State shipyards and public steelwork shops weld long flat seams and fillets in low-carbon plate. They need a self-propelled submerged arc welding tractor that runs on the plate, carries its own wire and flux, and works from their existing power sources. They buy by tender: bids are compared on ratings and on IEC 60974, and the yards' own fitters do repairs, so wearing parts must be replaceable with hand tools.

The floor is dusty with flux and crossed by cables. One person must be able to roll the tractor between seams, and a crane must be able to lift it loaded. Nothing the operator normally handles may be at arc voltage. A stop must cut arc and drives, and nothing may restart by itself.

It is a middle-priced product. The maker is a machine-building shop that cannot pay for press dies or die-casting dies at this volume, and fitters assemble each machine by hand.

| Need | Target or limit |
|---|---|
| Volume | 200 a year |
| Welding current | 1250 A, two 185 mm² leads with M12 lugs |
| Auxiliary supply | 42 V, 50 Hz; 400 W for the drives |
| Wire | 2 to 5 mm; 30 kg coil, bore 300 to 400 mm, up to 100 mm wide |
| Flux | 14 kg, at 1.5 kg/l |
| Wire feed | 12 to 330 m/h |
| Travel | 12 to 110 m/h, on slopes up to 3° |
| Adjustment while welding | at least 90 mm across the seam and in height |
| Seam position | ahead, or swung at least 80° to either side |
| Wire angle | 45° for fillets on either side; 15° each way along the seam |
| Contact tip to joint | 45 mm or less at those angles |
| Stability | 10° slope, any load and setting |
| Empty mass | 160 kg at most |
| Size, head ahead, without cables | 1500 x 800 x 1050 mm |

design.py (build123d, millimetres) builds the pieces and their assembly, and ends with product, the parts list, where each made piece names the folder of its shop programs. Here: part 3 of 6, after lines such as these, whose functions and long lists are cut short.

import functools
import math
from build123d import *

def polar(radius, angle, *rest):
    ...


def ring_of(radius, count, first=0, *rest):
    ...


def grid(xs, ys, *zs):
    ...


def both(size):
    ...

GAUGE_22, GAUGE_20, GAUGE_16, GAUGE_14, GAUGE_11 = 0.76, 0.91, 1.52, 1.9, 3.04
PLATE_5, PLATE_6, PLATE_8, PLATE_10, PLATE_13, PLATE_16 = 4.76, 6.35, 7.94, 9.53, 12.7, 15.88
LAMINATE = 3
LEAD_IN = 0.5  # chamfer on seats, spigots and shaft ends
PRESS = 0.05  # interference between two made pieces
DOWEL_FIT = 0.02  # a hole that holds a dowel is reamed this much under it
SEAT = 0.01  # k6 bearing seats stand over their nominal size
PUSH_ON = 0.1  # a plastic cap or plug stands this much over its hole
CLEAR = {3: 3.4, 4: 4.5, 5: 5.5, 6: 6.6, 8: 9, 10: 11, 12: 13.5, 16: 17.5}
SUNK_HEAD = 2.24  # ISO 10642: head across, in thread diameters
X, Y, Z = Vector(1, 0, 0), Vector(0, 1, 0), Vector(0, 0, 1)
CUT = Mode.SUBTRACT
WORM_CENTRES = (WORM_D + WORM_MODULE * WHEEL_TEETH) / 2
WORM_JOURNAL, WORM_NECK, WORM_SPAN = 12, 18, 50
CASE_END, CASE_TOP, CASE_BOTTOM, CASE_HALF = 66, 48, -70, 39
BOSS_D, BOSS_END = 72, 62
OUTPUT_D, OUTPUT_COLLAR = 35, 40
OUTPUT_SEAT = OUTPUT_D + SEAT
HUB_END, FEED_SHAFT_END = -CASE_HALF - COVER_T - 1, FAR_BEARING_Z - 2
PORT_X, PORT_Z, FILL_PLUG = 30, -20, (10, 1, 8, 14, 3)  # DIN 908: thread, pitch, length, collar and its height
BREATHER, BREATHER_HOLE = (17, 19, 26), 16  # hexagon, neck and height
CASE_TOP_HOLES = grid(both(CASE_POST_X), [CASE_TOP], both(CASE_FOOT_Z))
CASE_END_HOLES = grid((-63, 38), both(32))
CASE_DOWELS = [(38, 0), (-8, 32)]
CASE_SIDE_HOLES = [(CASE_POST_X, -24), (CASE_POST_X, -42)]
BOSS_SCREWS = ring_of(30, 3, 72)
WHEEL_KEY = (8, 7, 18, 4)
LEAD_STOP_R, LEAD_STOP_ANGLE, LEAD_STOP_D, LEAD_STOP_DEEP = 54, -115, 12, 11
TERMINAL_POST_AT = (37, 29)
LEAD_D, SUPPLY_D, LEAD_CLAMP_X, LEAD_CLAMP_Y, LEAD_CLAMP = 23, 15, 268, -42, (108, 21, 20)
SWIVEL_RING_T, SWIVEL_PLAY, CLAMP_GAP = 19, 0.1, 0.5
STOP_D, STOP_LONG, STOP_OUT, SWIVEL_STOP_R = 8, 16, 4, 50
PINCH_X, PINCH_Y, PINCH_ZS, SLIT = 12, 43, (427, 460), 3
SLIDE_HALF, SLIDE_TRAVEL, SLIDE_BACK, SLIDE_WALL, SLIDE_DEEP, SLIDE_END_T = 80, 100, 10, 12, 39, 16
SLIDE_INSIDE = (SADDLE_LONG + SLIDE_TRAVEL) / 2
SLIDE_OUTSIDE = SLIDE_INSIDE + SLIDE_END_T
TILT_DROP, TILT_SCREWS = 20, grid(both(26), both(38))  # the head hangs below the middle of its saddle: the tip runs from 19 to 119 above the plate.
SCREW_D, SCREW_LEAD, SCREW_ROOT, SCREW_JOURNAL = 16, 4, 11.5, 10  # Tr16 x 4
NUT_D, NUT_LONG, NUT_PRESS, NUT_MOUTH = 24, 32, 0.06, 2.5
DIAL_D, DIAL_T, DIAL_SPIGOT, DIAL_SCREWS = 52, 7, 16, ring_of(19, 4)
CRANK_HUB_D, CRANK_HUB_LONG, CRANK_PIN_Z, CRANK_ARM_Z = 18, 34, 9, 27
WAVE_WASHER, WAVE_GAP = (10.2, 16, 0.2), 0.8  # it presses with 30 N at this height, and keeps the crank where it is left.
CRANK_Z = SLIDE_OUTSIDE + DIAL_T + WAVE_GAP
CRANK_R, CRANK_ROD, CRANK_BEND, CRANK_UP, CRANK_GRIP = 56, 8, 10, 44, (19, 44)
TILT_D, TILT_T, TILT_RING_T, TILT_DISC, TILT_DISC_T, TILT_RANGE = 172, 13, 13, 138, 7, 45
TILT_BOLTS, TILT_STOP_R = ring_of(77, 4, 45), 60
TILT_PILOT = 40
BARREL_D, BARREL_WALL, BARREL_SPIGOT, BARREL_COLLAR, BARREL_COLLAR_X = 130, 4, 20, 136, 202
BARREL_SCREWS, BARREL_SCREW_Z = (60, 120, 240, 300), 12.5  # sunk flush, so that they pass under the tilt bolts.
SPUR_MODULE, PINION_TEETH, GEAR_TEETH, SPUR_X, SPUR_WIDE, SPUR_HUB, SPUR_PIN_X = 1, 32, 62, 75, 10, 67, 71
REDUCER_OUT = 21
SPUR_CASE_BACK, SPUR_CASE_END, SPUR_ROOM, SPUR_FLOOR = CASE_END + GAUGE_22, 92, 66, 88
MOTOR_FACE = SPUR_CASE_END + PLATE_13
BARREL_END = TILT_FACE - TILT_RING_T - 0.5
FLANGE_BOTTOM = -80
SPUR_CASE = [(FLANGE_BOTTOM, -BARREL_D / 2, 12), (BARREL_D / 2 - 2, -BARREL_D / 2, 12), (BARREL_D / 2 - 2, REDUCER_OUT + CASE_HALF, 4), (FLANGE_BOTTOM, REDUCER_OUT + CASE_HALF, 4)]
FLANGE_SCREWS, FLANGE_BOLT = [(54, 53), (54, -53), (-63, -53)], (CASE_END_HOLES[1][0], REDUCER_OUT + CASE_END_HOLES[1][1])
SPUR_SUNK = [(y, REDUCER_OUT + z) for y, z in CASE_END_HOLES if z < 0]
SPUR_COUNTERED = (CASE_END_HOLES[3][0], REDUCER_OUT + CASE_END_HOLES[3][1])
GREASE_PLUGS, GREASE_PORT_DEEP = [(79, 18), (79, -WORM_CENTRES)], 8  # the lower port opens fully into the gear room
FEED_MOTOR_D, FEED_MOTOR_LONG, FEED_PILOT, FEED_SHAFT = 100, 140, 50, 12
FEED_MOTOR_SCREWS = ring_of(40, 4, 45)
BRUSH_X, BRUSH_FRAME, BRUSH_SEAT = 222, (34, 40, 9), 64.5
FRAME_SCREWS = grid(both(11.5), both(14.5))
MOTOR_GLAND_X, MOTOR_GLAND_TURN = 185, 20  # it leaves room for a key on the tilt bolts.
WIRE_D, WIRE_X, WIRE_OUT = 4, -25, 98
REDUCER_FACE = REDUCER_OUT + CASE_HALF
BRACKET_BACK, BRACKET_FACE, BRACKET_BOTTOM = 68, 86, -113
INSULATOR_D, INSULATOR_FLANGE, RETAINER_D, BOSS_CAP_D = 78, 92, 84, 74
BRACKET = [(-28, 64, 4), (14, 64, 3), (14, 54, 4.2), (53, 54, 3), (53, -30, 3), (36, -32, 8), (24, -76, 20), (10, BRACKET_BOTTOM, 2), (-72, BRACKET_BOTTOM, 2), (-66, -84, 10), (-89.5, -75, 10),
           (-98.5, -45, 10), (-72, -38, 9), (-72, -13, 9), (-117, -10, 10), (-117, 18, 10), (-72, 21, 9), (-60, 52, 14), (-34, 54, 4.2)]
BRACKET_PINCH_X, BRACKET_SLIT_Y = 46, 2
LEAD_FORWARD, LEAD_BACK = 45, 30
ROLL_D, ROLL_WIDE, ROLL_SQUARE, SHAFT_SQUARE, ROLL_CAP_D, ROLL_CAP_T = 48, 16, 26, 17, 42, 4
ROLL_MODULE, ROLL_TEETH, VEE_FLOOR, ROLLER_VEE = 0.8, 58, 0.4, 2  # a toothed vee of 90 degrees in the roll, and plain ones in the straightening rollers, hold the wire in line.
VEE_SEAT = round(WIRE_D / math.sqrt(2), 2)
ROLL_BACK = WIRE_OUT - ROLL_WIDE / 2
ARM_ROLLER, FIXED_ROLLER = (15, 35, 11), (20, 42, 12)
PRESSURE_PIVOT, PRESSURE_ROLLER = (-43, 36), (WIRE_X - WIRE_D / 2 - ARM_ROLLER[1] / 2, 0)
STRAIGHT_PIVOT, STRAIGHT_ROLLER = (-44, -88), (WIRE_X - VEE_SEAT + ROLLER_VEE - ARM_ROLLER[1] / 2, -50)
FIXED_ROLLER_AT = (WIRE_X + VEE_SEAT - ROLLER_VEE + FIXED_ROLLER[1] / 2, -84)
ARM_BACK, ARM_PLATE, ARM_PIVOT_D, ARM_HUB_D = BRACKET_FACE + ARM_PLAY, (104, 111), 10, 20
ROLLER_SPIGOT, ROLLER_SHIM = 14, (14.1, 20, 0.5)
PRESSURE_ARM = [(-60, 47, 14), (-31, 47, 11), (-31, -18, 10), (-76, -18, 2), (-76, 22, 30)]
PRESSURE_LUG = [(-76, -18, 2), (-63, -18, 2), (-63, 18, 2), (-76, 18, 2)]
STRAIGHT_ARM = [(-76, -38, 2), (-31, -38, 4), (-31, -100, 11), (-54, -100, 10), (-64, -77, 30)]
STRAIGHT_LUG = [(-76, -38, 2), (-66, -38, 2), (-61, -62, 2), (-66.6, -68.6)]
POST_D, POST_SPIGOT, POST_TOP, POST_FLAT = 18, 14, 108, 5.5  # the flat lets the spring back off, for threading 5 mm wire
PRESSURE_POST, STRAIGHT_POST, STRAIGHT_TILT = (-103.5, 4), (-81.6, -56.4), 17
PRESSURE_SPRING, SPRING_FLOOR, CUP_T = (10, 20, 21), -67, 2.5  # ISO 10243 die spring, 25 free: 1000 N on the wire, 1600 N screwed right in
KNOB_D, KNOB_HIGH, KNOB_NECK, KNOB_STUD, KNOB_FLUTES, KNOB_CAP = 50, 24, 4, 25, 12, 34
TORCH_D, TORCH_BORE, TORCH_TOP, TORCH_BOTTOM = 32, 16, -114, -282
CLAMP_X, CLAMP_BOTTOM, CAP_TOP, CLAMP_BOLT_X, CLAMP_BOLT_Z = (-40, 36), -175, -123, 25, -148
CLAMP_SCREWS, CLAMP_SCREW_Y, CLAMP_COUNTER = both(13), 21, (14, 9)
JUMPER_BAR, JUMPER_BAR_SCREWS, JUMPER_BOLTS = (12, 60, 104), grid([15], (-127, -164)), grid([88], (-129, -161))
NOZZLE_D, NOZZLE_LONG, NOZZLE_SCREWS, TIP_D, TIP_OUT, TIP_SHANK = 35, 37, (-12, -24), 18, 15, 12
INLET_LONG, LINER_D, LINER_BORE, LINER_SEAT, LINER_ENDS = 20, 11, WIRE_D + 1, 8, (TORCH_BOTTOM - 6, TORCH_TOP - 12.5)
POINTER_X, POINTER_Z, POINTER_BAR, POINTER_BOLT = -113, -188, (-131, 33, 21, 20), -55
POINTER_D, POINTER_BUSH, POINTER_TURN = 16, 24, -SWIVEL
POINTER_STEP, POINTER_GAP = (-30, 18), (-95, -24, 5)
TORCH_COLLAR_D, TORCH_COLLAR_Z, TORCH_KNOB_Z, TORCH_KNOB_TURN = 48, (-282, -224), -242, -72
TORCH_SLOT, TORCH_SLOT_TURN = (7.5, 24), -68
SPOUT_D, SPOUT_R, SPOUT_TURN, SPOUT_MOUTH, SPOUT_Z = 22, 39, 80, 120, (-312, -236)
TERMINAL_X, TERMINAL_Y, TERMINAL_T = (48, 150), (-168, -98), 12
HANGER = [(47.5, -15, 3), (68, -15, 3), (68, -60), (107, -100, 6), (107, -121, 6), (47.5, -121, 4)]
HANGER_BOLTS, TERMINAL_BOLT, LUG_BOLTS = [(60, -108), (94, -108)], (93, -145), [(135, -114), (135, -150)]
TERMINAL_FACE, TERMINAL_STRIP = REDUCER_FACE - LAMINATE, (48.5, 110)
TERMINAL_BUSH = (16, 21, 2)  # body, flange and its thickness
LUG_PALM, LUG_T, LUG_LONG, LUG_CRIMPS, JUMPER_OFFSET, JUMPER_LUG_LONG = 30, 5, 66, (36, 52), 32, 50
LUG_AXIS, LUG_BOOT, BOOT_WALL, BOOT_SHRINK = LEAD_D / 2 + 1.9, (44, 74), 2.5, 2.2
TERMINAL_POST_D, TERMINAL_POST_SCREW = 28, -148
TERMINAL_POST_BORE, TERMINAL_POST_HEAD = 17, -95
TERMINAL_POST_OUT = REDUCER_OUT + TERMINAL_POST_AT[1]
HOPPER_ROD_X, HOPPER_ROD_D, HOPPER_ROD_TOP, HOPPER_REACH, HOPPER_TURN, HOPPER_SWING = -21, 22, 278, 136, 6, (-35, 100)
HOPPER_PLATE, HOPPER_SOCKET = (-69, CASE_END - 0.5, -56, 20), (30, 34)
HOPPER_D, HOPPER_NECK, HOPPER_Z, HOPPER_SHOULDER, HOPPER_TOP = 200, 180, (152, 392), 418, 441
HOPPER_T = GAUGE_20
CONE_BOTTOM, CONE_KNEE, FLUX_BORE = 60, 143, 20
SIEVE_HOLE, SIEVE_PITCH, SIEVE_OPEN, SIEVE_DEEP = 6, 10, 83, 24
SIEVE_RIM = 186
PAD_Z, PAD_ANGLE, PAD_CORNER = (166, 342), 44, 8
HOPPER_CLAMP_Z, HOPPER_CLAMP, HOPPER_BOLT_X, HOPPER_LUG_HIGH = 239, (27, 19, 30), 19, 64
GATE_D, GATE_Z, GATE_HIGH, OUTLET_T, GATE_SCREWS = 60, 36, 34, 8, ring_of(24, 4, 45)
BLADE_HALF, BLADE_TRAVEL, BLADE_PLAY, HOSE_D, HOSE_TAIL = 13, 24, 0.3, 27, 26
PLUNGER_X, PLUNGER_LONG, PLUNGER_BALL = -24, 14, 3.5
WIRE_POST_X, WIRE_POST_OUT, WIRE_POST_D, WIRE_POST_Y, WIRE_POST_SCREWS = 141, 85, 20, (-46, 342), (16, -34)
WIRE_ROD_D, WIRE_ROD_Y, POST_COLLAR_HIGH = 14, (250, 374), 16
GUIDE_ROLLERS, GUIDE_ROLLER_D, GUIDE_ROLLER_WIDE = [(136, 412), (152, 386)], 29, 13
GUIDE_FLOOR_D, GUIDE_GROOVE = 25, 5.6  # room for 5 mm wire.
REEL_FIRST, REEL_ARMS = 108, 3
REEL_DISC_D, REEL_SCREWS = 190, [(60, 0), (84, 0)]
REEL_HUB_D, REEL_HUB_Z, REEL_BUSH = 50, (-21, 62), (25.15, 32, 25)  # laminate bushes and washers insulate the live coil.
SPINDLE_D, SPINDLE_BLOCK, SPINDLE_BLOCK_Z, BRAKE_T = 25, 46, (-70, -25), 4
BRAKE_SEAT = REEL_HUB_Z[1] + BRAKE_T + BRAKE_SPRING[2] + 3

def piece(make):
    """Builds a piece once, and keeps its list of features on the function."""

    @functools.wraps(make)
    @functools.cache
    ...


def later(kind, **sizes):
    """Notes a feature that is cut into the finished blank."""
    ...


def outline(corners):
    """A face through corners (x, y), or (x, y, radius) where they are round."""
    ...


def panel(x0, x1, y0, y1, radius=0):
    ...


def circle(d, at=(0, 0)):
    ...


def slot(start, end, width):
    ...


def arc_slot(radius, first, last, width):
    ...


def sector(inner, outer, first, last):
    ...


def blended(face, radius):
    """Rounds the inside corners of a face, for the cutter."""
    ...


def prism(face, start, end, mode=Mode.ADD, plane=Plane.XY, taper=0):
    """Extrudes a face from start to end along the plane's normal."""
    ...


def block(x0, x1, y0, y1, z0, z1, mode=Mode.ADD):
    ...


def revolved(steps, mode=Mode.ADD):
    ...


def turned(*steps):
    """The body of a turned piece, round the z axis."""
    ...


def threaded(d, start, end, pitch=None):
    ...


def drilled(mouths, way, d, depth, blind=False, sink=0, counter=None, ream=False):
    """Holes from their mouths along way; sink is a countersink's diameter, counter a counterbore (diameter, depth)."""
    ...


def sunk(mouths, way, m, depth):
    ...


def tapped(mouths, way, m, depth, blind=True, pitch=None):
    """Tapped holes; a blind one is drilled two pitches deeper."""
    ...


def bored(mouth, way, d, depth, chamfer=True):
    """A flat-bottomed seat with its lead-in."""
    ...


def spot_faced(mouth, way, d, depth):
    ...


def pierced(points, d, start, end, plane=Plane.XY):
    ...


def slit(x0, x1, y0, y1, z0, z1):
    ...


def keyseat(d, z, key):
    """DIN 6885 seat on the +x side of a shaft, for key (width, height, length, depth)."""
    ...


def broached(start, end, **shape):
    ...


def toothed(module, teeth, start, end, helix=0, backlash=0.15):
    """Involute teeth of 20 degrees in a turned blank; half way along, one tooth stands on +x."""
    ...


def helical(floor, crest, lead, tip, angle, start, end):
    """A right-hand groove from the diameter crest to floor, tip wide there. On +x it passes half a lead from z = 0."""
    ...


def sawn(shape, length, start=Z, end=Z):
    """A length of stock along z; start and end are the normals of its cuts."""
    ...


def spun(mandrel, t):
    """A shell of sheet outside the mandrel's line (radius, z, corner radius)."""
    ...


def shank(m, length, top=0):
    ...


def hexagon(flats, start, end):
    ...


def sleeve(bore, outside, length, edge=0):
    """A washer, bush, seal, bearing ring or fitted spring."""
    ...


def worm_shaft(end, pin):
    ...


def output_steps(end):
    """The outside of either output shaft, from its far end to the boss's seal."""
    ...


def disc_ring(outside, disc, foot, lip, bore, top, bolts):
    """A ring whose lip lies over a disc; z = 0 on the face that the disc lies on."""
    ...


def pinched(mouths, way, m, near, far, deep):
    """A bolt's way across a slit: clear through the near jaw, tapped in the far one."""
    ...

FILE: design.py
@piece
def make_slide_screw():
    end, top, journal = SLIDE_INSIDE - 0.1, SLIDE_OUTSIDE + DIAL_T + CRANK_ARM_Z - CRANK_ROD, SCREW_JOURNAL - 0.02
    with BuildPart() as part:
        turned((0, 2 - SLIDE_OUTSIDE), (journal, 2 - SLIDE_OUTSIDE, LEAD_IN), (journal, -end), (SCREW_D, -end, 1), (SCREW_D, end, 1), (journal, end), (journal, top, LEAD_IN), (0, top))
        helical(SCREW_ROOT, SCREW_D, SCREW_LEAD, 1.4, 30, -end, end)
        drilled([(SCREW_JOURNAL / 2, 0, CRANK_Z + CRANK_PIN_Z)], -X, 4, SCREW_JOURNAL)
    return part.part


@piece
def make_slide_nut():
    """Both mouths are countersunk past the thread's root, so that its ends run out blunt."""
    half, bore = NUT_LONG / 2, SCREW_D - SCREW_LEAD
    with BuildPart() as part:
        turned((bore, -half, NUT_MOUTH), (NUT_D + NUT_PRESS, -half, LEAD_IN), (NUT_D + NUT_PRESS, half, LEAD_IN), (bore, half, NUT_MOUTH))
        helical(SCREW_D + 0.5, bore, SCREW_LEAD, 1.5, 30, -half, half)
    return part.part


@piece
def make_screw_bearing():
    bore, spigot = SCREW_JOURNAL + 0.03, DIAL_SPIGOT - 0.03
    with BuildPart() as part:
        turned((bore, -SLIDE_END_T, 0.3), (spigot, -SLIDE_END_T, LEAD_IN), (spigot, 0), (DIAL_D, 0), (DIAL_D, DIAL_T, 1), (bore, DIAL_T, 0.3))
        sunk([(*p, DIAL_T) for p in DIAL_SCREWS], -Z, 5, DIAL_T)
    return part.part


@piece
def make_wave_washer():
    bore, outside, t = WAVE_WASHER
    wave = lambda d: Edge.make_spline([polar(d / 2, a, (WAVE_GAP - t) * math.cos(math.radians(1.5 * a)) ** 2) for a in range(0, 360, 10)], periodic=True)
    with BuildPart() as part:
        extrude(Face.make_surface_from_curves(wave(bore), wave(outside)), t, dir=Z)
    return part.part


@piece
def make_crank_hub():
    with BuildPart() as part:
        turned((0, 0), (CRANK_HUB_D, 0, LEAD_IN), (CRANK_HUB_D, CRANK_HUB_LONG, 1), (0, CRANK_HUB_LONG))
        drilled([(0, 0, 0)], Z, SCREW_JOURNAL + 0.02, CRANK_ARM_Z - CRANK_ROD + 0.6, blind=True, ream=True)
        drilled([(CRANK_HUB_D / 2, 0, CRANK_PIN_Z)], -X, 4, CRANK_HUB_D)
        drilled([(CRANK_HUB_D / 2, 0, CRANK_ARM_Z)], -X, CRANK_ROD + 0.1, CRANK_HUB_D)
    return part.part


@piece
def make_crank_arm():
    with BuildPart() as part:
        with BuildLine(Plane.XZ) as path:
            FilletPolyline((1 - CRANK_HUB_D / 2, 0), (CRANK_R, 0), (CRANK_R, CRANK_UP), radius=CRANK_BEND + 2)
        sweep(Plane.YZ.offset(1 - CRANK_HUB_D / 2) * circle(CRANK_ROD), path.line)
    return part.part


@piece
def make_crank_grip():
    (d, length), bore = CRANK_GRIP, CRANK_ROD + 0.1
    with BuildPart() as part:
        revolved([(bore, 0), (d - 3, 0, 1), (d, 0.6 * length), (d, length - 2), (d - 3, length - 2), (d - 3, length - 4), (0, length - 4), (0, CRANK_UP - CRANK_BEND - 2), (bore, CRANK_UP - CRANK_BEND - 2)])
    return part.part


@piece
def make_grip_cap():
    d = CRANK_GRIP[0] - 3 + PUSH_ON
    with BuildPart() as part:
        revolved([(0, 0), (d, 0), (d, 3, 0.8), (0, 3)])
    return part.part


# ---------------------------------------------------------------- Head tilt and feed motor


@piece
def make_tilt_flange():
    with BuildPart() as part:
        turned((TILT_PILOT, -TILT_T), (TILT_D, -TILT_T, 1), (TILT_D, 0, LEAD_IN), (TILT_PILOT, 0, LEAD_IN))
        sunk([(*p, 0) for p in TILT_SCREWS], -Z, 8, TILT_T)
        tapped([(*p, 0) for p in TILT_BOLTS], -Z, 8, TILT_T, blind=False)
        drilled([(TILT_STOP_R, 0, 0)], -Z, STOP_D - DOWEL_FIT, TILT_T, ream=True)
    return part.part


@piece
def make_tilt_ring():
    """It stands clear of the flange, so that its bolts squeeze the disc. Their sockets take a key that lies along the barrel."""
    with BuildPart() as part:
        disc_ring(TILT_D, TILT_DISC, CLAMP_GAP, TILT_DISC_T, BARREL_D - 2 * BARREL_WALL + 1, TILT_RING_T, TILT_BOLTS)
    return part.part


@piece
def make_tilt_disc():
    pilot, spigot, top = TILT_PILOT - 0.08, BARREL_D - 2 * BARREL_WALL - 0.4, TILT_RING_T + BARREL_SPIGOT
    with BuildPart() as part:
        turned((24, -8), (pilot, -8, LEAD_IN), (pilot, 0), (TILT_DISC, 0, LEAD_IN), (TILT_DISC, TILT_DISC_T, LEAD_IN), (spigot, TILT_DISC_T), (spigot, top, 1),
               (FEED_MOTOR_D + 4, top, LEAD_IN), (FEED_MOTOR_D + 4, TILT_RING_T), (24, TILT_RING_T))
        prism(arc_slot(TILT_STOP_R, -TILT_RANGE, TILT_RANGE, STOP_D + 0.4), 0, STOP_OUT + 0.5, CUT)
        for a in BARREL_SCREWS:
            tapped([polar(spigot / 2, a, TILT_RING_T + BARREL_SCREW_Z)], -Vector(polar(1, a)), 8, 9.5, blind=False)
    return part.part


@piece
def make_motor_barrel():
    """z forward from the tilt ring, x away from the roll's side, y down."""
    r, bore, length, step = BARREL_COLLAR / 2, BARREL_D - 2 * BARREL_WALL, BARREL_END - MOTOR_FACE, BARREL_END - BARREL_COLLAR_X
    wall, brush = r - bore / 2, BARREL_END - BRUSH_X
    flat = brush - BRUSH_FRAME[0] / 2 - 0.5
    with BuildPart() as part:
        turned((bore, 0), (2 * r, 0, LEAD_IN), (2 * r, step, 1), (BARREL_D, step), (BARREL_D, length), (bore, length))
        later("flats", start=flat, end=step, depth=r - BRUSH_SEAT, half=math.sqrt(r**2 - BRUSH_SEAT**2))
        block(-r, -BRUSH_SEAT, -r, r, flat, step, CUT)
        for a in BARREL_SCREWS:
            sunk([polar(r, a, BARREL_SCREW_Z - 0.5)], -Vector(polar(1, a)), 8, wall + 1)
        tapped([(-BRUSH_SEAT, 0, brush)], X, 24, BRUSH_SEAT - bore / 2 + 2, blind=False, pitch=1.5)
        tapped([(-BRUSH_SEAT, y, brush + x) for x, y in FRAME_SCREWS], X, 3, 6, blind=False)
        tapped([polar(BARREL_D / 2, MOTOR_GLAND_TURN, BARREL_END - MOTOR_GLAND_X)], -Vector(polar(1, MOTOR_GLAND_TURN)), 20, BARREL_WALL + 2, blind=False, pitch=1.5)
    return part.part


@piece
def make_brush_frame():
    wide, high, corner = BRUSH_FRAME
    with BuildPart() as part:
        prism(panel(*both(wide / 2), *both(high / 2), corner), 0, GAUGE_11)
        pierced([(0, 0)], 24.4, 0, GAUGE_11)
        pierced(FRAME_SCREWS, CLEAR[3], 0, GAUGE_11)
    return part.part


@piece
def make_motor_flange():
    """Its x is the head's y, its y the head's z."""
    with BuildPart() as part:
        prism(panel(FLANGE_BOTTOM, BARREL_D / 2 + 3, *both(BARREL_D / 2 + 3), 14), 0, PLATE_13)
        bored((0, 0, PLATE_13), -Z, FEED_PILOT, PLATE_13)
        drilled([(*p, PLATE_13) for p in FLANGE_SCREWS], -Z, CLEAR[8], PLATE_13)
        drilled([(*FLANGE_BOLT, PLATE_13)], -Z, CLEAR[6], PLATE_13)
        sunk([(*p, 0) for p in FEED_MOTOR_SCREWS], Z, 6, PLATE_13)
    return part.part


@piece
def make_spur_case():
    """Its x is the head's y, its y the head's z; z = 0 on its lid."""
    deep, near = SPUR_CASE_END - SPUR_CASE_BACK, REDUCER_OUT + CASE_HALF
    with BuildPart() as part:
        prism(outline(SPUR_CASE), 0, deep)
        prism(circle(SPUR_ROOM, (-WORM_CENTRES, REDUCER_OUT)), 0, SPUR_FLOOR - SPUR_CASE_BACK, CUT)
        bored((0, 0, 0), Z, FEED_PILOT, deep)
        sunk([(*p, deep) for p in SPUR_SUNK], -Z, 6, deep)
        drilled([(*SPUR_COUNTERED, deep)], -Z, CLEAR[6], deep, counter=(11, 7))
        drilled([(*FLANGE_BOLT, deep)], -Z, CLEAR[6], deep)
        tapped([(*p, deep) for p in FLANGE_SCREWS], -Z, 8, 15)
        drilled([(y, REDUCER_OUT + z, 0) for y, z in CASE_DOWELS], Z, 5.02, 8, blind=True, ream=True)
        drilled([(GREASE_PLUGS[0][1], near, GREASE_PLUGS[0][0] - SPUR_CASE_BACK)], -Y, 4.9, 46)
        tapped([(y, near, x - SPUR_CASE_BACK) for x, y in GREASE_PLUGS], -Y, 6, GREASE_PORT_DEEP, blind=False)
    return part.part


@piece
def make_spur_lid():
    """Clamped between the reducer and the spur case, on flange sealant, it shuts the gear room where that reaches below the reducer."""
    with BuildPart() as part:
        prism(outline(SPUR_CASE), 0, GAUGE_22)
        pierced([(0, 0), (-WORM_CENTRES, REDUCER_OUT)], 22, 0, GAUGE_22)
        pierced([(y, REDUCER_OUT + z) for y, z in CASE_END_HOLES], CLEAR[6], 0, GAUGE_22)
        pierced([(y, REDUCER_OUT + z) for y, z in CASE_DOWELS], 5.3, 0, GAUGE_22)
    return part.part


def spur_wheel(teeth, bore, wide):
    tip, face = SPUR_MODULE * (teeth + 2), SPUR_X + (SPUR_WIDE - wide) / 2
    turned((bore + 0.02, SPUR_HUB, LEAD_IN), (20, SPUR_HUB, LEAD_IN), (20, face), (tip, face), (tip, face + wide), (bore + 0.02, face + wide, LEAD_IN))
    toothed(SPUR_MODULE, teeth, face, face + wide, backlash=0.1)
    drilled([(10, 0, SPUR_PIN_X)], -X, 4, 20)


@piece
def make_feed_pinion():
    with BuildPart() as part:
        spur_wheel(PINION_TEETH, FEED_SHAFT, SPUR_WIDE + 1)
    return part.part


@piece
def make_feed_gear():
    with BuildPart() as part:
        spur_wheel(GEAR_TEETH, WORM_JOURNAL, SPUR_WIDE)
    return part.part


@piece
def make_feed_worm():
    with BuildPart() as part:
        worm_shaft(SPUR_X + SPUR_WIDE + 1, SPUR_PIN_X)
    return part.part


@piece
def make_feed_motor():
    bore, pilot, back = FEED_SHAFT + 0.4, FEED_PILOT - 0.05, FEED_MOTOR_LONG
    with BuildPart() as part:
        revolved([(bore, SPUR_FLOOR - MOTOR_FACE), (pilot, SPUR_FLOOR - MOTOR_FACE, LEAD_IN), (pilot, 0), (FEED_MOTOR_D, 0, 1), (FEED_MOTOR_D, back, 4), (0, back), (0, back - 8),
                  (bore, back - 8), (bore, back - 24), (62.6, back - 24), (62.6, 18), (bore, 18)])
        tapped([(*p, 0) for p in FEED_MOTOR_SCREWS], Z, 6, 12)
    return part.part


@piece
def make_feed_rotor():
    back = FEED_MOTOR_LONG
    with BuildPart() as part:
        revolved([(0, SPUR_HUB - MOTOR_FACE), (FEED_SHAFT, SPUR_HUB - MOTOR_FACE, LEAD_IN), (FEED_SHAFT, 18.2), (62, 18.2), (62, back - 24.2), (FEED_SHAFT, back - 24.2), (FEED_SHAFT, back - 10), (0, back - 10)])
        drilled([(FEED_SHAFT / 2, 0, SPUR_PIN_X - MOTOR_FACE)], -X, 4, FEED_SHAFT)
    return part.part


@piece
def make_brush_plug():
    with BuildPart() as part:
        revolved([(0, 5), (27, 5, 2), (27, 0), *shank(24, 8)])
        block(-8, 8, -1, 1, 3, 5, CUT)
    return part.part


@piece
def make_gland():
    """M20 x 1.5."""
    with BuildPart() as part:
        hexagon(24, 0, 6)
        revolved([(0, 24), (23, 24, 4), (23, 6), (20, 6), *shank(20, 8)])
        pierced([(0, 0)], 12.4, -8, 24)
    return part.part


# ---------------------------------------------------------------- Feed bracket and rollers


@piece
def make_feed_shaft():
    shoulder, end = BOSS_END + 0.5, ROLL_BACK + ROLL_WIDE - REDUCER_OUT - 1
    with BuildPart() as part:
        turned((0, FEED_SHAFT_END), *output_steps(FEED_SHAFT_END), (OUTPUT_SEAT, shoulder, 1), (22, shoulder), (22, end, LEAD_IN), (0, end))
        prism((circle(30) - panel(*both(SHAFT_SQUARE / 2 - 0.03), *both(SHAFT_SQUARE / 2 - 0.03), 4.2)).face(), shoulder, end, CUT)
        keyseat(OUTPUT_D, 0, WHEEL_KEY)
        tapped([(0, 0, end)], -Z, 8, 17)
    return part.part


@piece
def make_roll_bush():
    back, half = REDUCER_OUT + BOSS_END + 0.5, ROLL_SQUARE / 2 - 0.05
    with BuildPart() as part:
        prism(circle(OUTPUT_D + 1), back, ROLL_BACK)
        prism(panel(-half, half, -half, half, 4), ROLL_BACK, ROLL_BACK + ROLL_WIDE - 0.2)
        prism(panel(*both(SHAFT_SQUARE / 2), *both(SHAFT_SQUARE / 2), 4.2), back, ROLL_BACK + ROLL_WIDE, CUT)
    return part.part


@piece
def make_feed_roll():
    half, apex = ROLL_WIDE / 2, -WIRE_X - VEE_SEAT
    mouth, floor = ROLL_D / 2 - apex, 2 * apex + VEE_FLOOR
    with BuildPart() as part:
        turned((ROLL_SQUARE - 1, -half), (ROLL_D, -half, LEAD_IN), (ROLL_D, half, LEAD_IN), (ROLL_SQUARE - 1, half))
        later("vee", floor=floor)
        revolved([(ROLL_D, -mouth), (ROLL_D, mouth), (floor, VEE_FLOOR / 2), (floor, -VEE_FLOOR / 2)], CUT)
        broached(-half, half, type="rect", w=ROLL_SQUARE, h=ROLL_SQUARE, r=4)
        toothed(ROLL_MODULE, ROLL_TEETH, -half, half, backlash=0.3)
    return part.part


@piece
def make_roll_cap():
    with BuildPart() as part:
        turned((CLEAR[8], 0), (ROLL_CAP_D, 0), (ROLL_CAP_D, ROLL_CAP_T, 1), (CLEAR[8], ROLL_CAP_T))
    return part.part


@piece
def make_boss_insulator():
    bore, top = BOSS_D + 0.1, REDUCER_OUT + BOSS_END
    with BuildPart() as part:
        turned((bore, REDUCER_FACE, LEAD_IN), (INSULATOR_FLANGE, REDUCER_FACE), (INSULATOR_FLANGE, BRACKET_BACK), (INSULATOR_D - 0.08, BRACKET_BACK), (INSULATOR_D - 0.08, top, LEAD_IN), (bore, top))
    return part.part


@piece
def make_bracket_retainer():
    with BuildPart() as part:
        turned((OUTPUT_D + 3, 0), (RETAINER_D - 0.6, 0), (RETAINER_D - 0.6, LAMINATE), (OUTPUT_D + 3, LAMINATE))
        drilled([(*p, LAMINATE) for p in BOSS_SCREWS], -Z, CLEAR[4], LAMINATE)
    return part.part


@piece
def make_boss_cap():
    with BuildPart() as part:
        prism(circle(BOSS_CAP_D), 0, GAUGE_16)
        pierced([(0, 0)], ROLL_D - 6, 0, GAUGE_16)
        pierced(BOSS_SCREWS, CLEAR[4], 0, GAUGE_16)
    return part.part


@piece
def make_lead_stop():
    with BuildPart() as part:
        sawn({"type": "round", "d": LEAD_STOP_D}, LEAD_STOP_DEEP + BRACKET_BACK - REDUCER_FACE + STOP_OUT)
    return part.part


@piece
def make_feed_bracket():
    wide, middle = BRACKET_FACE - BRACKET_BACK, (BRACKET_BACK + BRACKET_FACE) / 2
    with BuildPart() as part:
        prism(outline(BRACKET), BRACKET_BACK, BRACKET_FACE)
        prism(circle(RETAINER_D), BRACKET_FACE - LAMINATE - 0.1, BRACKET_FACE, CUT)
        prism(arc_slot(LEAD_STOP_R, LEAD_STOP_ANGLE - LEAD_BACK, LEAD_STOP_ANGLE + LEAD_FORWARD, LEAD_STOP_D + 0.4), BRACKET_BACK, BRACKET_BACK + STOP_OUT + 0.5, CUT)
        bored((0, 0, BRACKET_BACK), Z, INSULATOR_D, wide - LAMINATE - 0.1)
        slit(INSULATOR_D / 2 - 1, BRACKET[3][0], BRACKET_SLIT_Y, BRACKET_SLIT_Y + SLIT, BRACKET_BACK, BRACKET_FACE)
        drilled([(BRACKET_PINCH_X, BRACKET[3][1], middle - 1)], -Y, CLEAR[6], BRACKET[3][1] - BRACKET_SLIT_Y - SLIT)
        tapped([(BRACKET_PINCH_X, BRACKET[5][1], middle - 1)], Y, 6, BRACKET_SLIT_Y - BRACKET[5][1], blind=False)
        tapped([(*p, BRACKET_FACE) for p in (PRESSURE_PIVOT, STRAIGHT_PIVOT, FIXED_ROLLER_AT)], -Z, 8, wide, blind=False)
        drilled([(*p, BRACKET_FACE) for p in (PRESSURE_POST, STRAIGHT_POST)], -Z, POST_SPIGOT, wide, ream=True)
        tapped([(WIRE_X + x, BRACKET_BOTTOM, WIRE_OUT - CLAMP_SCREW_Y) for x in CLAMP_SCREWS], Y, 8, 16)
    return part.part


def roller_arm(plate, lug, pivot, roller):
    low, top = ARM_PLATE
    prism(outline(plate), low, top)
    prism((outline(lug) & outline(plate)).face(), BRACKET_FACE + 0.6, low)
    prism(circle(ARM_HUB_D, pivot), ARM_BACK, low)
    drilled([(*pivot, ARM_BACK)], Z, ARM_PIVOT_D + 0.03, top - ARM_BACK, ream=True)
    drilled([(*roller, low)], Z, ROLLER_SPIGOT, top - low, ream=True)


@piece
def make_pressure_arm():
    with BuildPart() as part:
        roller_arm(PRESSURE_ARM, PRESSURE_LUG, PRESSURE_PIVOT, PRESSURE_ROLLER)
        spot_faced((PRESSURE_LUG[0][0], PRESSURE_POST[1], WIRE_OUT), X, PRESSURE_SPRING[1] + 0.5, SPRING_FLOOR - PRESSURE_LUG[0][0])
    return part.part


@piece
def make_straightening_arm():
    with BuildPart() as part:
        roller_arm(STRAIGHT_ARM, STRAIGHT_LUG, STRAIGHT_PIVOT, STRAIGHT_ROLLER)
    return part.part


@piece
def make_roller_pin():
    """A screw draws its shoulder hard against the arm, and that face bears the wire's moment."""
    (bore, _, wide), top = ARM_ROLLER, ARM_PLATE[1] - 0.5
    near, far, spigot = WIRE_OUT + wide / 2, WIRE_OUT - wide / 2, ROLLER_SPIGOT - 0.02
    with BuildPart() as part:
        turned((0, far - 2), (bore + 4, far - 2, LEAD_IN), (bore + 4, far), (bore + SEAT, far), (bore + SEAT, near, 0.2), (spigot, near), (spigot, top, LEAD_IN), (0, top))
        tapped([(0, 0, top)], -Z, 6, 13)
    return part.part


@piece
def make_roller_stud():
    bore, _, wide = FIXED_ROLLER
    top = WIRE_OUT + wide / 2 - 0.2
    with BuildPart() as part:
        turned((CLEAR[8], BRACKET_FACE), (bore + 5, BRACKET_FACE), (bore + 5, WIRE_OUT - wide / 2), (bore + SEAT, WIRE_OUT - wide / 2), (bore + SEAT, top, LEAD_IN), (CLEAR[8], top))
    return part.part


@piece
def make_knob_post():
    with BuildPart() as part:
        turned((0, BRACKET_BACK + 1), (POST_SPIGOT + PRESS, BRACKET_BACK + 1, LEAD_IN), (POST_SPIGOT + PRESS, BRACKET_FACE), (POST_D, BRACKET_FACE), (POST_D, POST_TOP, 1), (0, POST_TOP))
        block(POST_FLAT, POST_D, -POST_D, POST_D, BRACKET_FACE + 1, POST_TOP, CUT)
        tapped([(POST_FLAT, 0, WIRE_OUT)], -X, 10, POST_FLAT + POST_D / 2, blind=False)
    return part.part


@piece
def make_spring_cup():
    bore, outside, _ = PRESSURE_SPRING
    with BuildPart() as part:
        turned((0, -CUP_T), (outside, -CUP_T, LEAD_IN), (outside, 0), (bore - 0.4, 0), (bore - 0.4, 6, 1), (0, 6))
    return part.part


@piece
def make_knob():
    top = KNOB_NECK + KNOB_HIGH
    with BuildPart() as part:
        revolved([(0, top - 2), (KNOB_CAP, top - 2), (KNOB_CAP, top), (KNOB_D, top, 4), (KNOB_D, KNOB_NECK, 2), (20, KNOB_NECK), (20, 0), *shank(10, KNOB_STUD)])
        pierced(ring_of(KNOB_D / 2 + 4.5, KNOB_FLUTES), 12, KNOB_NECK, top)
    return part.part


@piece
def make_knob_cap():
    with BuildPart() as part:
        revolved([(0, 0), (KNOB_CAP + PUSH_ON, 0), (KNOB_CAP + PUSH_ON, 3, 1), (0, 3)])
    return part.part


# ---------------------------------------------------------------- Torch


@piece
def make_torch_clamp():
    back = WIRE_OUT - BRACKET_BACK
    with BuildPart() as part:
        prism(panel(*CLAMP_X, 1, back), CLAMP_BOTTOM, BRACKET_BOTTOM)
        pierced([(0, 0)], TORCH_D, CLAMP_BOTTOM, BRACKET_BOTTOM)
        drilled([(x, CLAMP_SCREW_Y, CLAMP_BOTTOM) for x in CLAMP_SCREWS], Z, CLEAR[8], BRACKET_BOTTOM - CLAMP_BOTTOM, counter=CLAMP_COUNTER)
        tapped([(x, 1, CLAMP_BOLT_Z) for x in both(CLAMP_BOLT_X)], Y, 8, 18)
        tapped([(CLAMP_X[0], *p) for p in JUMPER_BAR_SCREWS], X, 8, 15)
    return part.part


JUMPER_BAR_AT = (CLAMP_X[0] - JUMPER_BAR[0] / 2, 1, CLAMP_BOTTOM + JUMPER_BAR[1] / 2)


@piece
def make_jumper_bar():
    """It leads the current from the jumpers' lugs to the torch clamp; z along the bar, y down."""
    (t, high, long), (_, front, middle) = JUMPER_BAR, JUMPER_BAR_AT
    with BuildPart() as part:
        sawn({"type": "rect", "w": t, "h": high}, long)
        sunk([(-t / 2, middle - z, y - front) for y, z in JUMPER_BAR_SCREWS], X, 8, t)
        tapped([(-t / 2, middle - z, y - front) for y, z in JUMPER_BOLTS], X, 12, t, blind=False)  # M12 welding lugs
    return part.part


@piece
def make_torch_cap():
    ear, r = CLAMP_BOLT_X + 9, TORCH_D / 2 + 6
    with BuildPart() as part:
        prism(blended((circle(2 * r) + panel(-ear, ear, -12, 12, 2)).face(), 8), CLAMP_BOTTOM, CAP_TOP)
        block(-ear, ear, -1, r, CLAMP_BOTTOM, CAP_TOP, CUT)
        pierced([(0, 0)], TORCH_D, CLAMP_BOTTOM, CAP_TOP)
        drilled([(x, -r, CLAMP_BOLT_Z) for x in both(CLAMP_BOLT_X)], Y, CLEAR[8], r - 1, counter=(14, r - 11))
    return part.part


@piece
def make_torch_tube():
    with BuildPart() as part:
        turned((TORCH_BORE, TORCH_BOTTOM), (TORCH_D, TORCH_BOTTOM, LEAD_IN), (TORCH_D, TORCH_TOP, 1), (TORCH_BORE + 1, TORCH_TOP, LEAD_IN), (TORCH_BORE + 1, TORCH_TOP - 22), (TORCH_BORE, TORCH_TOP - 22))
        tapped([(0, 0, TORCH_BOTTOM)], Z, 20, 20, pitch=1.5)
    return part.part


@piece
def make_inlet_guide():
    d = TORCH_BORE + 1 + PRESS
    with BuildPart() as part:
        turned((LINER_D + 0.2, -INLET_LONG, 1.5), (d, -INLET_LONG, LEAD_IN), (d, 0), (d + 3, 0), (d + 3, 2, LEAD_IN), (12, 2), (6, -1), (6, LINER_SEAT - INLET_LONG), (LINER_D + 0.2, LINER_SEAT - INLET_LONG))
    return part.part


@piece
def make_torch_liner():
    """It keeps the wire from buckling between inlet guide and tip. A change part with the tip, from tube of 3, 4, 5 or 6 bore; it drops out through the nozzle."""
    low, top = LINER_ENDS
    with BuildPart() as part:
        turned((LINER_BORE, low, 0.3), (LINER_D, low, LEAD_IN), (LINER_D, top, LEAD_IN), (LINER_BORE, top, 1.5))
    return part.part


@piece
def make_nozzle():
    with BuildPart() as part:
        turned((TIP_SHANK, 13), (TORCH_BORE, 16), (20, 16, 1), (20, 3), (17.6, 3), (17.6, 0), (NOZZLE_D, 0, LEAD_IN), (NOZZLE_D, -NOZZLE_LONG, 5), (TIP_SHANK, -NOZZLE_LONG, 0.2))
        threaded(20, 16, 3, 1.5)
        tapped([(0, -NOZZLE_D / 2, z) for z in NOZZLE_SCREWS], Y, 5, (NOZZLE_D - TIP_SHANK) / 2 + 1, blind=False)
    return part.part


@piece
def make_contact_tip():
    """A change part, bored for its wire of 2 to 5 mm; this one is for WIRE_D."""
    d, bore = TIP_SHANK - 0.05, WIRE_D + 0.3
    with BuildPart() as part:
        turned((bore, -TIP_OUT), (TIP_D, -TIP_OUT, 3), (TIP_D, 0), (d, 0), (d, NOZZLE_LONG - 6, LEAD_IN), (bore, NOZZLE_LONG - 6, 3))
    return part.part

@piece
def make_pointer_bar():
    (x0, x1, deep, high), (step, thin), (start, end, gap) = POINTER_BAR, POINTER_STEP, POINTER_GAP
    with BuildPart() as part:
        prism(outline([(x0, -1), (x0, -thin, 3), (step - 2, -thin, 4), (step, -deep), (x1, -deep, 8), (x1, -1)]), -high / 2, high / 2)
        prism(panel(start, end, -gap, gap, 4), -high / 2, high / 2, CUT)
        pierced([(0, 0)], TORCH_D, -high / 2, high / 2)
        pierced([(POINTER_X, 0)], POINTER_BUSH, -high / 2, high / 2)
        drilled([(POINTER_BOLT, -thin, 0)], Y, CLEAR[8], thin - gap)
    return part.part


@piece
def make_pointer_bush():
    half, bore = POINTER_BAR[3] / 2, POINTER_D + 0.1
    with BuildPart() as part:
        turned((bore, -half - 2), (32, -half - 2), (32, -half), (POINTER_BUSH, -half), (POINTER_BUSH, half), (32, half), (32, half + 5, LEAD_IN), (bore, half + 5, LEAD_IN))
    return part.part


@piece
def make_pointer():
    with BuildPart() as part:
        revolved([(0, -40), (10, -40), (10, -42), (POINTER_D, -42, LEAD_IN), (POINTER_D, 0), (23, 0), (23, 18, 1), (18, 18), (18, 30, 2), (0, 30)])
    return part.part


@piece
def make_torch_collar():
    low, top = TORCH_COLLAR_Z
    boss, step, spout = KNOB_STUD + TORCH_D / 2 - 2, TORCH_KNOB_Z - 14, polar(SPOUT_R, SPOUT_TURN - TORCH_KNOB_TURN)
    with BuildPart() as part:
        prism(blended((circle(TORCH_COLLAR_D) + slot((0, 0), spout, SPOUT_D + 8)).face(), 8.5), low, step)
        prism(blended((circle(TORCH_COLLAR_D) + panel(0, boss, -11, 11, 3)).face(), 8.5), step, top)
        prism(slot(polar(TORCH_D / 2 - 4, TORCH_SLOT_TURN), polar(TORCH_COLLAR_D, TORCH_SLOT_TURN), TORCH_SLOT[0]), top - TORCH_SLOT[1], top, CUT)
        bored((0, 0, low), Z, TORCH_D + 0.1, top - low)
        drilled([(*spout, low)], Z, SPOUT_D + 0.1, step - low, ream=True)
        tapped([(boss, 0, TORCH_KNOB_Z)], -X, 10, boss - TORCH_D / 2 + 1, blind=False)
    return part.part


@piece
def make_flux_spout():
    with BuildPart() as part:
        sawn({"type": "tube", "d": SPOUT_D, "wall": 1}, SPOUT_Z[1] - SPOUT_Z[0], Z.rotate(Axis.Y, 30))
    return part.part


# ---------------------------------------------------------------- Welding current terminal


@piece
def make_terminal_hanger():
    with BuildPart() as part:
        prism(outline(HANGER), 0, PLATE_5)
        pierced(HANGER_BOLTS, TERMINAL_BUSH[0] + 0.3, 0, PLATE_5)
        sunk([(*p, PLATE_5) for p in CASE_SIDE_HOLES], -Z, 6, PLATE_5)
    return part.part


@piece
def make_terminal_insulator():
    with BuildPart() as part:
        sawn({"type": "rect", "w": LAMINATE, "h": 32}, TERMINAL_STRIP[1] - TERMINAL_STRIP[0])
        drilled([(-LAMINATE / 2, 0, x - TERMINAL_STRIP[0]) for x, _ in HANGER_BOLTS], X, CLEAR[6], LAMINATE)
    return part.part


@piece
def make_terminal_bush():
    (body, across, t), deep, head = TERMINAL_BUSH, 0.3 - PLATE_5, SUNK_HEAD * 6
    with BuildPart() as part:
        turned((CLEAR[6], deep), (body, deep, 0.3), (body, 0), (across, 0), (across, t), (head, t), (CLEAR[6], t - (head - CLEAR[6]) / 2))
    return part.part


@piece
def make_terminal():
    """z along the bar, from its front end; y up from its middle line."""
    (x0, x1), middle = TERMINAL_X, sum(TERMINAL_Y) / 2
    spot = lambda p: (-TERMINAL_T / 2, p[1] - middle, p[0] - x0)
    with BuildPart() as part:
        sawn({"type": "rect", "w": TERMINAL_T, "h": TERMINAL_Y[1] - TERMINAL_Y[0]}, x1 - x0)
        tapped([spot(p) for p in HANGER_BOLTS], X, 6, TERMINAL_T, blind=False)
        drilled([spot(p) for p in LUG_BOLTS], X, CLEAR[12], TERMINAL_T)  # M12 welding lugs
        drilled([spot(TERMINAL_BOLT)], X, CLEAR[16], TERMINAL_T)
        tapped([(TERMINAL_FACE - TERMINAL_T / 2 - TERMINAL_POST_OUT, TERMINAL_POST_SCREW - middle, 0)], Z, 6, 13)
    return part.part


@piece
def make_terminal_post():
    """It carries the front end of the terminal under the gearbox; z up, at the head's heights."""
    r, flat, low, bore = TERMINAL_POST_D / 2, TERMINAL_X[0] - TERMINAL_POST_AT[0], TERMINAL_Y[0], TERMINAL_POST_BORE
    with BuildPart() as part:
        turned((bore, low), (2 * r, low, 1), (2 * r, CASE_BOTTOM, 1), (CLEAR[8], CASE_BOTTOM), (CLEAR[8], TERMINAL_POST_HEAD), (bore, TERMINAL_POST_HEAD))
        block(flat, r, -r, r, low, CASE_BOTTOM, CUT)
        sunk([(-r, 0, TERMINAL_POST_SCREW)], X, 6, r + flat)
    return part.part


def lug_palm(m, end):
    half = LUG_PALM / 2
    prism(outline([(-half, -half, 10), (end, -half), (end, half), (-half, half, 10)]), 0, LUG_T)
    pierced([(0, 0)], m + 1, 0, LUG_T)


@piece
def make_lead_lug():
    middle = (0, LUG_AXIS)
    with BuildPart() as part:
        lug_palm(12, 22)
        prism(circle(LEAD_D + 4, middle), 20, LUG_LONG, plane=Plane.YZ)
        prism(circle(LEAD_D + 0.4, middle), 26, LUG_LONG, CUT, Plane.YZ)
        for x in LUG_CRIMPS:
            prism((circle(LEAD_D + 5, middle) - circle(LEAD_D + 2.4, middle)).face(), x, x + 6, CUT, Plane.YZ)
        block(-LUG_PALM, LUG_LONG, -LUG_PALM, LUG_PALM, -1, 0, CUT)
    return part.part


@piece
def make_lug_boot():
    """Shrunk over a lug's barrel and its lead; z from the lug's bolt."""
    (start, end), wide, narrow = LUG_BOOT, LEAD_D + 4 - BOOT_SHRINK, LEAD_D + 0.2
    with BuildPart() as part:
        revolved([(wide, start), (wide + 2 * BOOT_WALL, start), (wide + 2 * BOOT_WALL, LUG_LONG + 1), (narrow + 3, end), (narrow, end), (narrow, LUG_LONG + 3), (wide, LUG_LONG)])
    return part.part


@piece
def make_jumper_lug():
    with BuildPart() as part:
        lug_palm(16, JUMPER_OFFSET + 6)
        prism(circle(LEAD_D + 4, (JUMPER_OFFSET, 0)), 0, JUMPER_LUG_LONG)
        pierced([(JUMPER_OFFSET, 0)], LEAD_D + 0.4, 12, JUMPER_LUG_LONG)
    return part.part


@piece
def make_pressure_spring():
    return sleeve(*PRESSURE_SPRING)


# ---------------------------------------------------------------- Flux hopper


@piece
def make_hopper_plate():
    with BuildPart() as part:
        prism(panel(*HOPPER_PLATE, 8), 0, PLATE_8)
        pierced([(x, -z - REDUCER_OUT) for x, _, z in CASE_TOP_HOLES], CLEAR[8], 0, PLATE_8)
        pierced([(HOPPER_ROD_X, 0)], 8, 0, PLATE_8)
        pierced([(PORT_X, -PORT_Z - REDUCER_OUT)], BREATHER_HOLE, 0, PLATE_8)
    return part.part


@piece
def make_hopper_socket():
    d, high = HOPPER_SOCKET
    with BuildPart() as part:
        turned((HOPPER_ROD_D + 0.2, 0), (d, 0), (d, high, 1), (HOPPER_ROD_D + 0.2, high, LEAD_IN))
        drilled([(d / 2, 0, high - 10)], -X, 6, d)
    return part.part


@piece
def make_hopper_rod():
    with BuildPart() as part:
        sawn({"type": "round", "d": HOPPER_ROD_D}, HOPPER_ROD_TOP - CASE_TOP - PLATE_8)
        drilled([(HOPPER_ROD_D / 2, 0, HOPPER_SOCKET[1] - 10)], -X, 6, HOPPER_ROD_D)
    return part.part


@piece
def make_hopper_clamp():
    half, deep, high = HOPPER_CLAMP
    with BuildPart() as part:
        prism(outline([(-half, -1), (-half, -deep, 2), (half, -deep, 2), (half, -1)]), -high / 2, high / 2)
        pierced([(0, 0)], HOPPER_ROD_D, -high / 2, high / 2)
        drilled([(x, -deep, 0) for x in both(HOPPER_BOLT_X)], Y, CLEAR[8], deep - 1)
    return part.part


@piece
def make_hopper_lug():
    half, face, pad = HOPPER_CLAMP[0], HOPPER_CLAMP[1] - HOPPER_REACH, HOPPER_D + 2 * GAUGE_14
    with BuildPart() as part:
        block(-half, half, face, -80, -HOPPER_LUG_HIGH / 2, HOPPER_LUG_HIGH / 2)
        pierced([(0, 0)], pad, -HOPPER_LUG_HIGH / 2, HOPPER_LUG_HIGH / 2)
        tapped([(x, face, 0) for x in both(HOPPER_BOLT_X)], Y, 8, 19, blind=False)
    return part.part


@piece
def make_hopper_pad():
    r, (low, high) = HOPPER_D / 2, PAD_Z
    corners = panel(0, 2 * PAD_CORNER, low - 1, high + 1) - panel(-2 * PAD_CORNER, PAD_CORNER + 0.2, low, high, PAD_CORNER)
    with BuildPart() as part:
        prism(sector(r, r + GAUGE_14, -90 - PAD_ANGLE / 2, -90 + PAD_ANGLE / 2), low, high)
        prism(corners, r - 5, r + 5, CUT, Plane.XZ.rotated((0, 0, PAD_ANGLE / 2 - math.degrees(PAD_CORNER / r))))
        split(bisect_by=Plane.YZ)
        mirror(about=Plane.YZ)
    return part.part


@piece
def make_hopper_shell():
    with BuildPart() as part:
        prism((circle(HOPPER_D) - circle(HOPPER_D - 2 * HOPPER_T)).face(), *HOPPER_Z)
    return part.part


@piece
def make_hopper_cone():
    r = HOPPER_D / 2 - HOPPER_T
    with BuildPart() as part:
        spun([(FLUX_BORE / 2, CONE_BOTTOM + HOPPER_T), (20, CONE_BOTTOM + HOPPER_T, 5), (r, CONE_KNEE, 6), (r, HOPPER_Z[0])], HOPPER_T)
    return part.part


@piece
def make_hopper_collar():
    """Built upside down, from its top face."""
    r, neck = HOPPER_D / 2 - HOPPER_T, HOPPER_NECK / 2 - HOPPER_T
    with BuildPart() as part:
        spun([(SIEVE_OPEN, HOPPER_T), (neck, HOPPER_T, 4), (neck, HOPPER_TOP - HOPPER_SHOULDER, 8), (r, HOPPER_TOP - HOPPER_Z[1] - 7, 6), (r, HOPPER_TOP - HOPPER_Z[1])], HOPPER_T)
    return part.part


@piece
def make_sieve():
    """A loose basket that hangs by its rim in the hopper's neck."""
    r, top = SIEVE_OPEN - 4, SIEVE_DEEP + GAUGE_16
    holes = [((i + j % 2 / 2) * SIEVE_PITCH, round(j * SIEVE_PITCH * math.sin(math.radians(60)), 2), GAUGE_16) for i, j in grid(range(-8, 9), range(-8, 9))]
    with BuildPart() as part:
        spun([(SIEVE_HOLE / 2, GAUGE_16), (r - 2, GAUGE_16, 3), (r, top, 3.5), (SIEVE_RIM / 2, top)], GAUGE_16)
        drilled([p for p in holes if 0 < math.hypot(*p[:2]) < r - 9], -Z, SIEVE_HOLE, GAUGE_16)
    return part.part


@piece
def make_hopper_outlet():
    top = CONE_BOTTOM - GATE_Z
    with BuildPart() as part:
        turned((FLUX_BORE, 0), (GATE_D, 0), (GATE_D, OUTLET_T, 1), (36, OUTLET_T), (36, top), (FLUX_BORE, top))
        tapped([(*p, 0) for p in GATE_SCREWS], Z, 5, OUTLET_T, blind=False)
    return part.part


@piece
def make_gate_body():
    tail = -GATE_HIGH - HOSE_TAIL
    with BuildPart() as part:
        turned((FLUX_BORE, tail), (FLUX_BORE + 3, tail, LEAD_IN), (FLUX_BORE + 3, -GATE_HIGH), (38, -GATE_HIGH, 2), (38, -12), (GATE_D, -12, 1), (GATE_D, 0), (FLUX_BORE, 0))
        block(-GATE_D, GATE_D, -BLADE_HALF - BLADE_PLAY, BLADE_HALF + BLADE_PLAY, -GAUGE_14 - BLADE_PLAY, 0, CUT)
        drilled([(*p, 0) for p in GATE_SCREWS], -Z, CLEAR[5], 12)
        tapped([(PLUNGER_X, 0, -GAUGE_14 - BLADE_PLAY)], -Z, 6, 12 - GAUGE_14 - BLADE_PLAY, blind=False)
    return part.part


@piece
def make_ball_plunger():
    """Its ball, pushed in, presses the blade on the outlet."""
    with BuildPart() as part:
        revolved([(0, 0), (6, 0, LEAD_IN), (6, -PLUNGER_LONG, LEAD_IN), (0, -PLUNGER_LONG)])
        with Locations((0, 0, BLADE_PLAY - PLUNGER_BALL / 2)):
            Sphere(PLUNGER_BALL / 2)
        block(-3, 3, -0.5, 0.5, -PLUNGER_LONG, 1.2 - PLUNGER_LONG, CUT)
    return part.part


@piece
def make_gate_blade():
    """Drawn shut; its shoulders meet the gate body at either end of its travel."""
    stop, wide = math.sqrt((GATE_D / 2) ** 2 - (BLADE_HALF + BLADE_PLAY) ** 2) + 0.05, BLADE_HALF + 5
    half = [(-stop - 6, wide, 2), (-stop, wide), (-stop, BLADE_HALF), (stop + BLADE_TRAVEL, BLADE_HALF), (stop + BLADE_TRAVEL, wide), (stop + BLADE_TRAVEL + 16, wide, 5)]
    with BuildPart() as part:
        prism(outline(half + [(c[0], -c[1], *c[2:]) for c in half[::-1]]), 0, GAUGE_14)
        pierced([(BLADE_TRAVEL, 0)], FLUX_BORE, 0, GAUGE_14)
    return part.part


# ---------------------------------------------------------------- Wire guide


@piece
def make_post_pad():
    """Its x is the head's y, its y the head's z."""
    with BuildPart() as part:
        block(WIRE_POST_Y[0], WIRE_POST_SCREWS[0] + 9, 40, WIRE_POST_OUT - WIRE_POST_D / 2, -13, 13)
        pierced([(0, 0)], BARREL_D, -13, 13)
        for y in WIRE_POST_SCREWS:
            tapped([(y, WIRE_POST_OUT - WIRE_POST_D / 2, 0)], -Y, 6, 14 if y > 0 else 23, blind=False)
    return part.part


@piece
def make_wire_post():
    low, top = WIRE_POST_Y
    with BuildPart() as part:
        sawn({"type": "round", "d": WIRE_POST_D}, top - low)
        drilled([(0, 0, top - low)], -Z, WIRE_ROD_D + 0.5, top - WIRE_ROD_Y[0] + 4, blind=True)
        drilled([(0, -WIRE_POST_D / 2, y - low) for y in WIRE_POST_SCREWS], Y, CLEAR[6], WIRE_POST_D)
    return part.part


@piece
def make_post_collar():
    half = POST_COLLAR_HIGH / 2
    with BuildPart() as part:
        prism(outline([(-13, -13, 12.9), (8, -13, 4), (12, -8, 3.4), (27, -8, 2), (27, 8, 2), (12, 8, 3.4), (8, 13, 4), (-13, 13, 12.9)]), -half, half)
        drilled([(0, 0, -half)], Z, WIRE_ROD_D + 0.02, POST_COLLAR_HIGH, ream=True)
        bored((0, 0, -half), Z, WIRE_POST_D + 0.05, half)
        slit(WIRE_ROD_D / 2 - 1, 27, -1, 1, -half, half)
        pinched([(19, -8, 0)], Y, 5, 7, 9, 7)
    return part.part


@piece
def make_wire_rod():
    length = WIRE_ROD_Y[1] - WIRE_ROD_Y[0]
    with BuildPart() as part:
        turned((0, 0), (WIRE_ROD_D, 0, 1), (WIRE_ROD_D, length), (6.2, length), (6.2, length + 2.65), (8, length + 2.65), (8, length + 11, 0.8), (0, length + 11))
        threaded(8, length + 11, length + 2.65)
    return part.part


@piece
def make_guide_block():
    (x0, y0), (x1, y1), foot = *GUIDE_ROLLERS, WIRE_ROD_Y[1]
    face = WIRE_OUT - GUIDE_ROLLER_WIDE / 2 - 0.2
    with BuildPart() as part:
        prism(outline([(x0 - 9, foot, 2), (x1 + 11, foot, 2), (x1 + 11, y1 + 4, 4), (x0 + 6, y0 + 10, 4), (x0 - 9, y0 + 10, 4)]), 2 * WIRE_POST_OUT - face - 1, face)
        tapped([(*p, face) for p in GUIDE_ROLLERS], -Z, 6, 2 * (face - WIRE_POST_OUT) + 1, blind=False)
        tapped([(WIRE_POST_X, foot, WIRE_POST_OUT)], Y, 8, 13)
    return part.part


@piece
def make_guide_roller():
    half, groove = GUIDE_ROLLER_WIDE / 2, GUIDE_GROOVE / 2
    with BuildPart() as part:
        turned((8.1, -half), (GUIDE_ROLLER_D, -half, LEAD_IN), (GUIDE_ROLLER_D, -groove), (GUIDE_FLOOR_D, -groove), (GUIDE_FLOOR_D, groove), (GUIDE_ROLLER_D, groove),
               (GUIDE_ROLLER_D, half, LEAD_IN), (8.1, half))
    return part.part


@piece
def make_guide_bar():
    half = math.dist(*GUIDE_ROLLERS) / 2
    with BuildPart() as part:
        prism(panel(*both(half + 17), -11, 11, 3), 0, PLATE_6)
        pierced([(x, 0) for x in both(half)], 8.3, 0, PLATE_6)
    return part.part


# ---------------------------------------------------------------- Cassette


@piece
def make_spindle_block():
    low, top = SPINDLE_BLOCK_Z
    with BuildPart() as part:
        sawn({"type": "rect", "w": SPINDLE_BLOCK, "h": SPINDLE_BLOCK}, top - low)
        drilled([(0, 0, top - low)], -Z, SPINDLE_D, top - low, ream=True)
        drilled([(0, SPINDLE_BLOCK / 2, (top - low) / 2)], -Y, 6, SPINDLE_BLOCK)
    return part.part


@piece
def make_spindle():
    d, shoulder, end = SPINDLE_D - 0.03, BRAKE_SEAT - 12, BRAKE_SEAT + 22
    with BuildPart() as part:
        turned((0, SPINDLE_BLOCK_Z[0]), (d, SPINDLE_BLOCK_Z[0], 1), (d, shoulder, 1), (13, shoulder), (13, shoulder + 4.15), (16, shoulder + 4.15), (16, end, 1.3), (0, end))
        threaded(16, end, shoulder + 4.15)
        drilled([(0, SPINDLE_D / 2, sum(SPINDLE_BLOCK_Z) / 2)], -Y, 6, SPINDLE_D)
    return part.part


@piece
def make_brake_washer():
    with BuildPart() as part:
        turned((SPINDLE_D + 0.3, 0), (REEL_HUB_D - 4, 0), (REEL_HUB_D - 4, BRAKE_T), (SPINDLE_D + 0.3, BRAKE_T))
    return part.part


@piece
def make_reel_bush():
    bore, outside, length = REEL_BUSH
    with BuildPart() as part:
        turned((bore, 0, LEAD_IN), (outside - 0.08, 0, LEAD_IN), (outside - 0.08, length, LEAD_IN), (bore, length, LEAD_IN))
    return part.part


@piece
def make_reel_hub():
    (low, top), bore = REEL_HUB_Z, REEL_BUSH[1]
    with BuildPart() as part:
        turned((bore, low, LEAD_IN), (REEL_HUB_D - 2, low, LEAD_IN), (REEL_HUB_D - 2, PLATE_8), (REEL_HUB_D + 2, PLATE_8), (REEL_HUB_D + 2, top, 1), (bore, top, LEAD_IN))
    return part.part


def round_the_reel(points):
    return [tuple(Vector(*p).rotate(Axis.Z, k * 360 / REEL_ARMS))[:2] for k in range(REEL_ARMS) for p in points]


@piece
def make_reel_disc():
    with BuildPart() as part:
        prism(circle(REEL_DISC_D), 0, PLATE_8)
        pierced([(0, 0)], REEL_HUB_D - 1.6, 0, PLATE_8)
        tapped([(*p, PLATE_8) for p in round_the_reel(REEL_SCREWS)], -Z, 8, PLATE_8, blind=False)
    return part.part
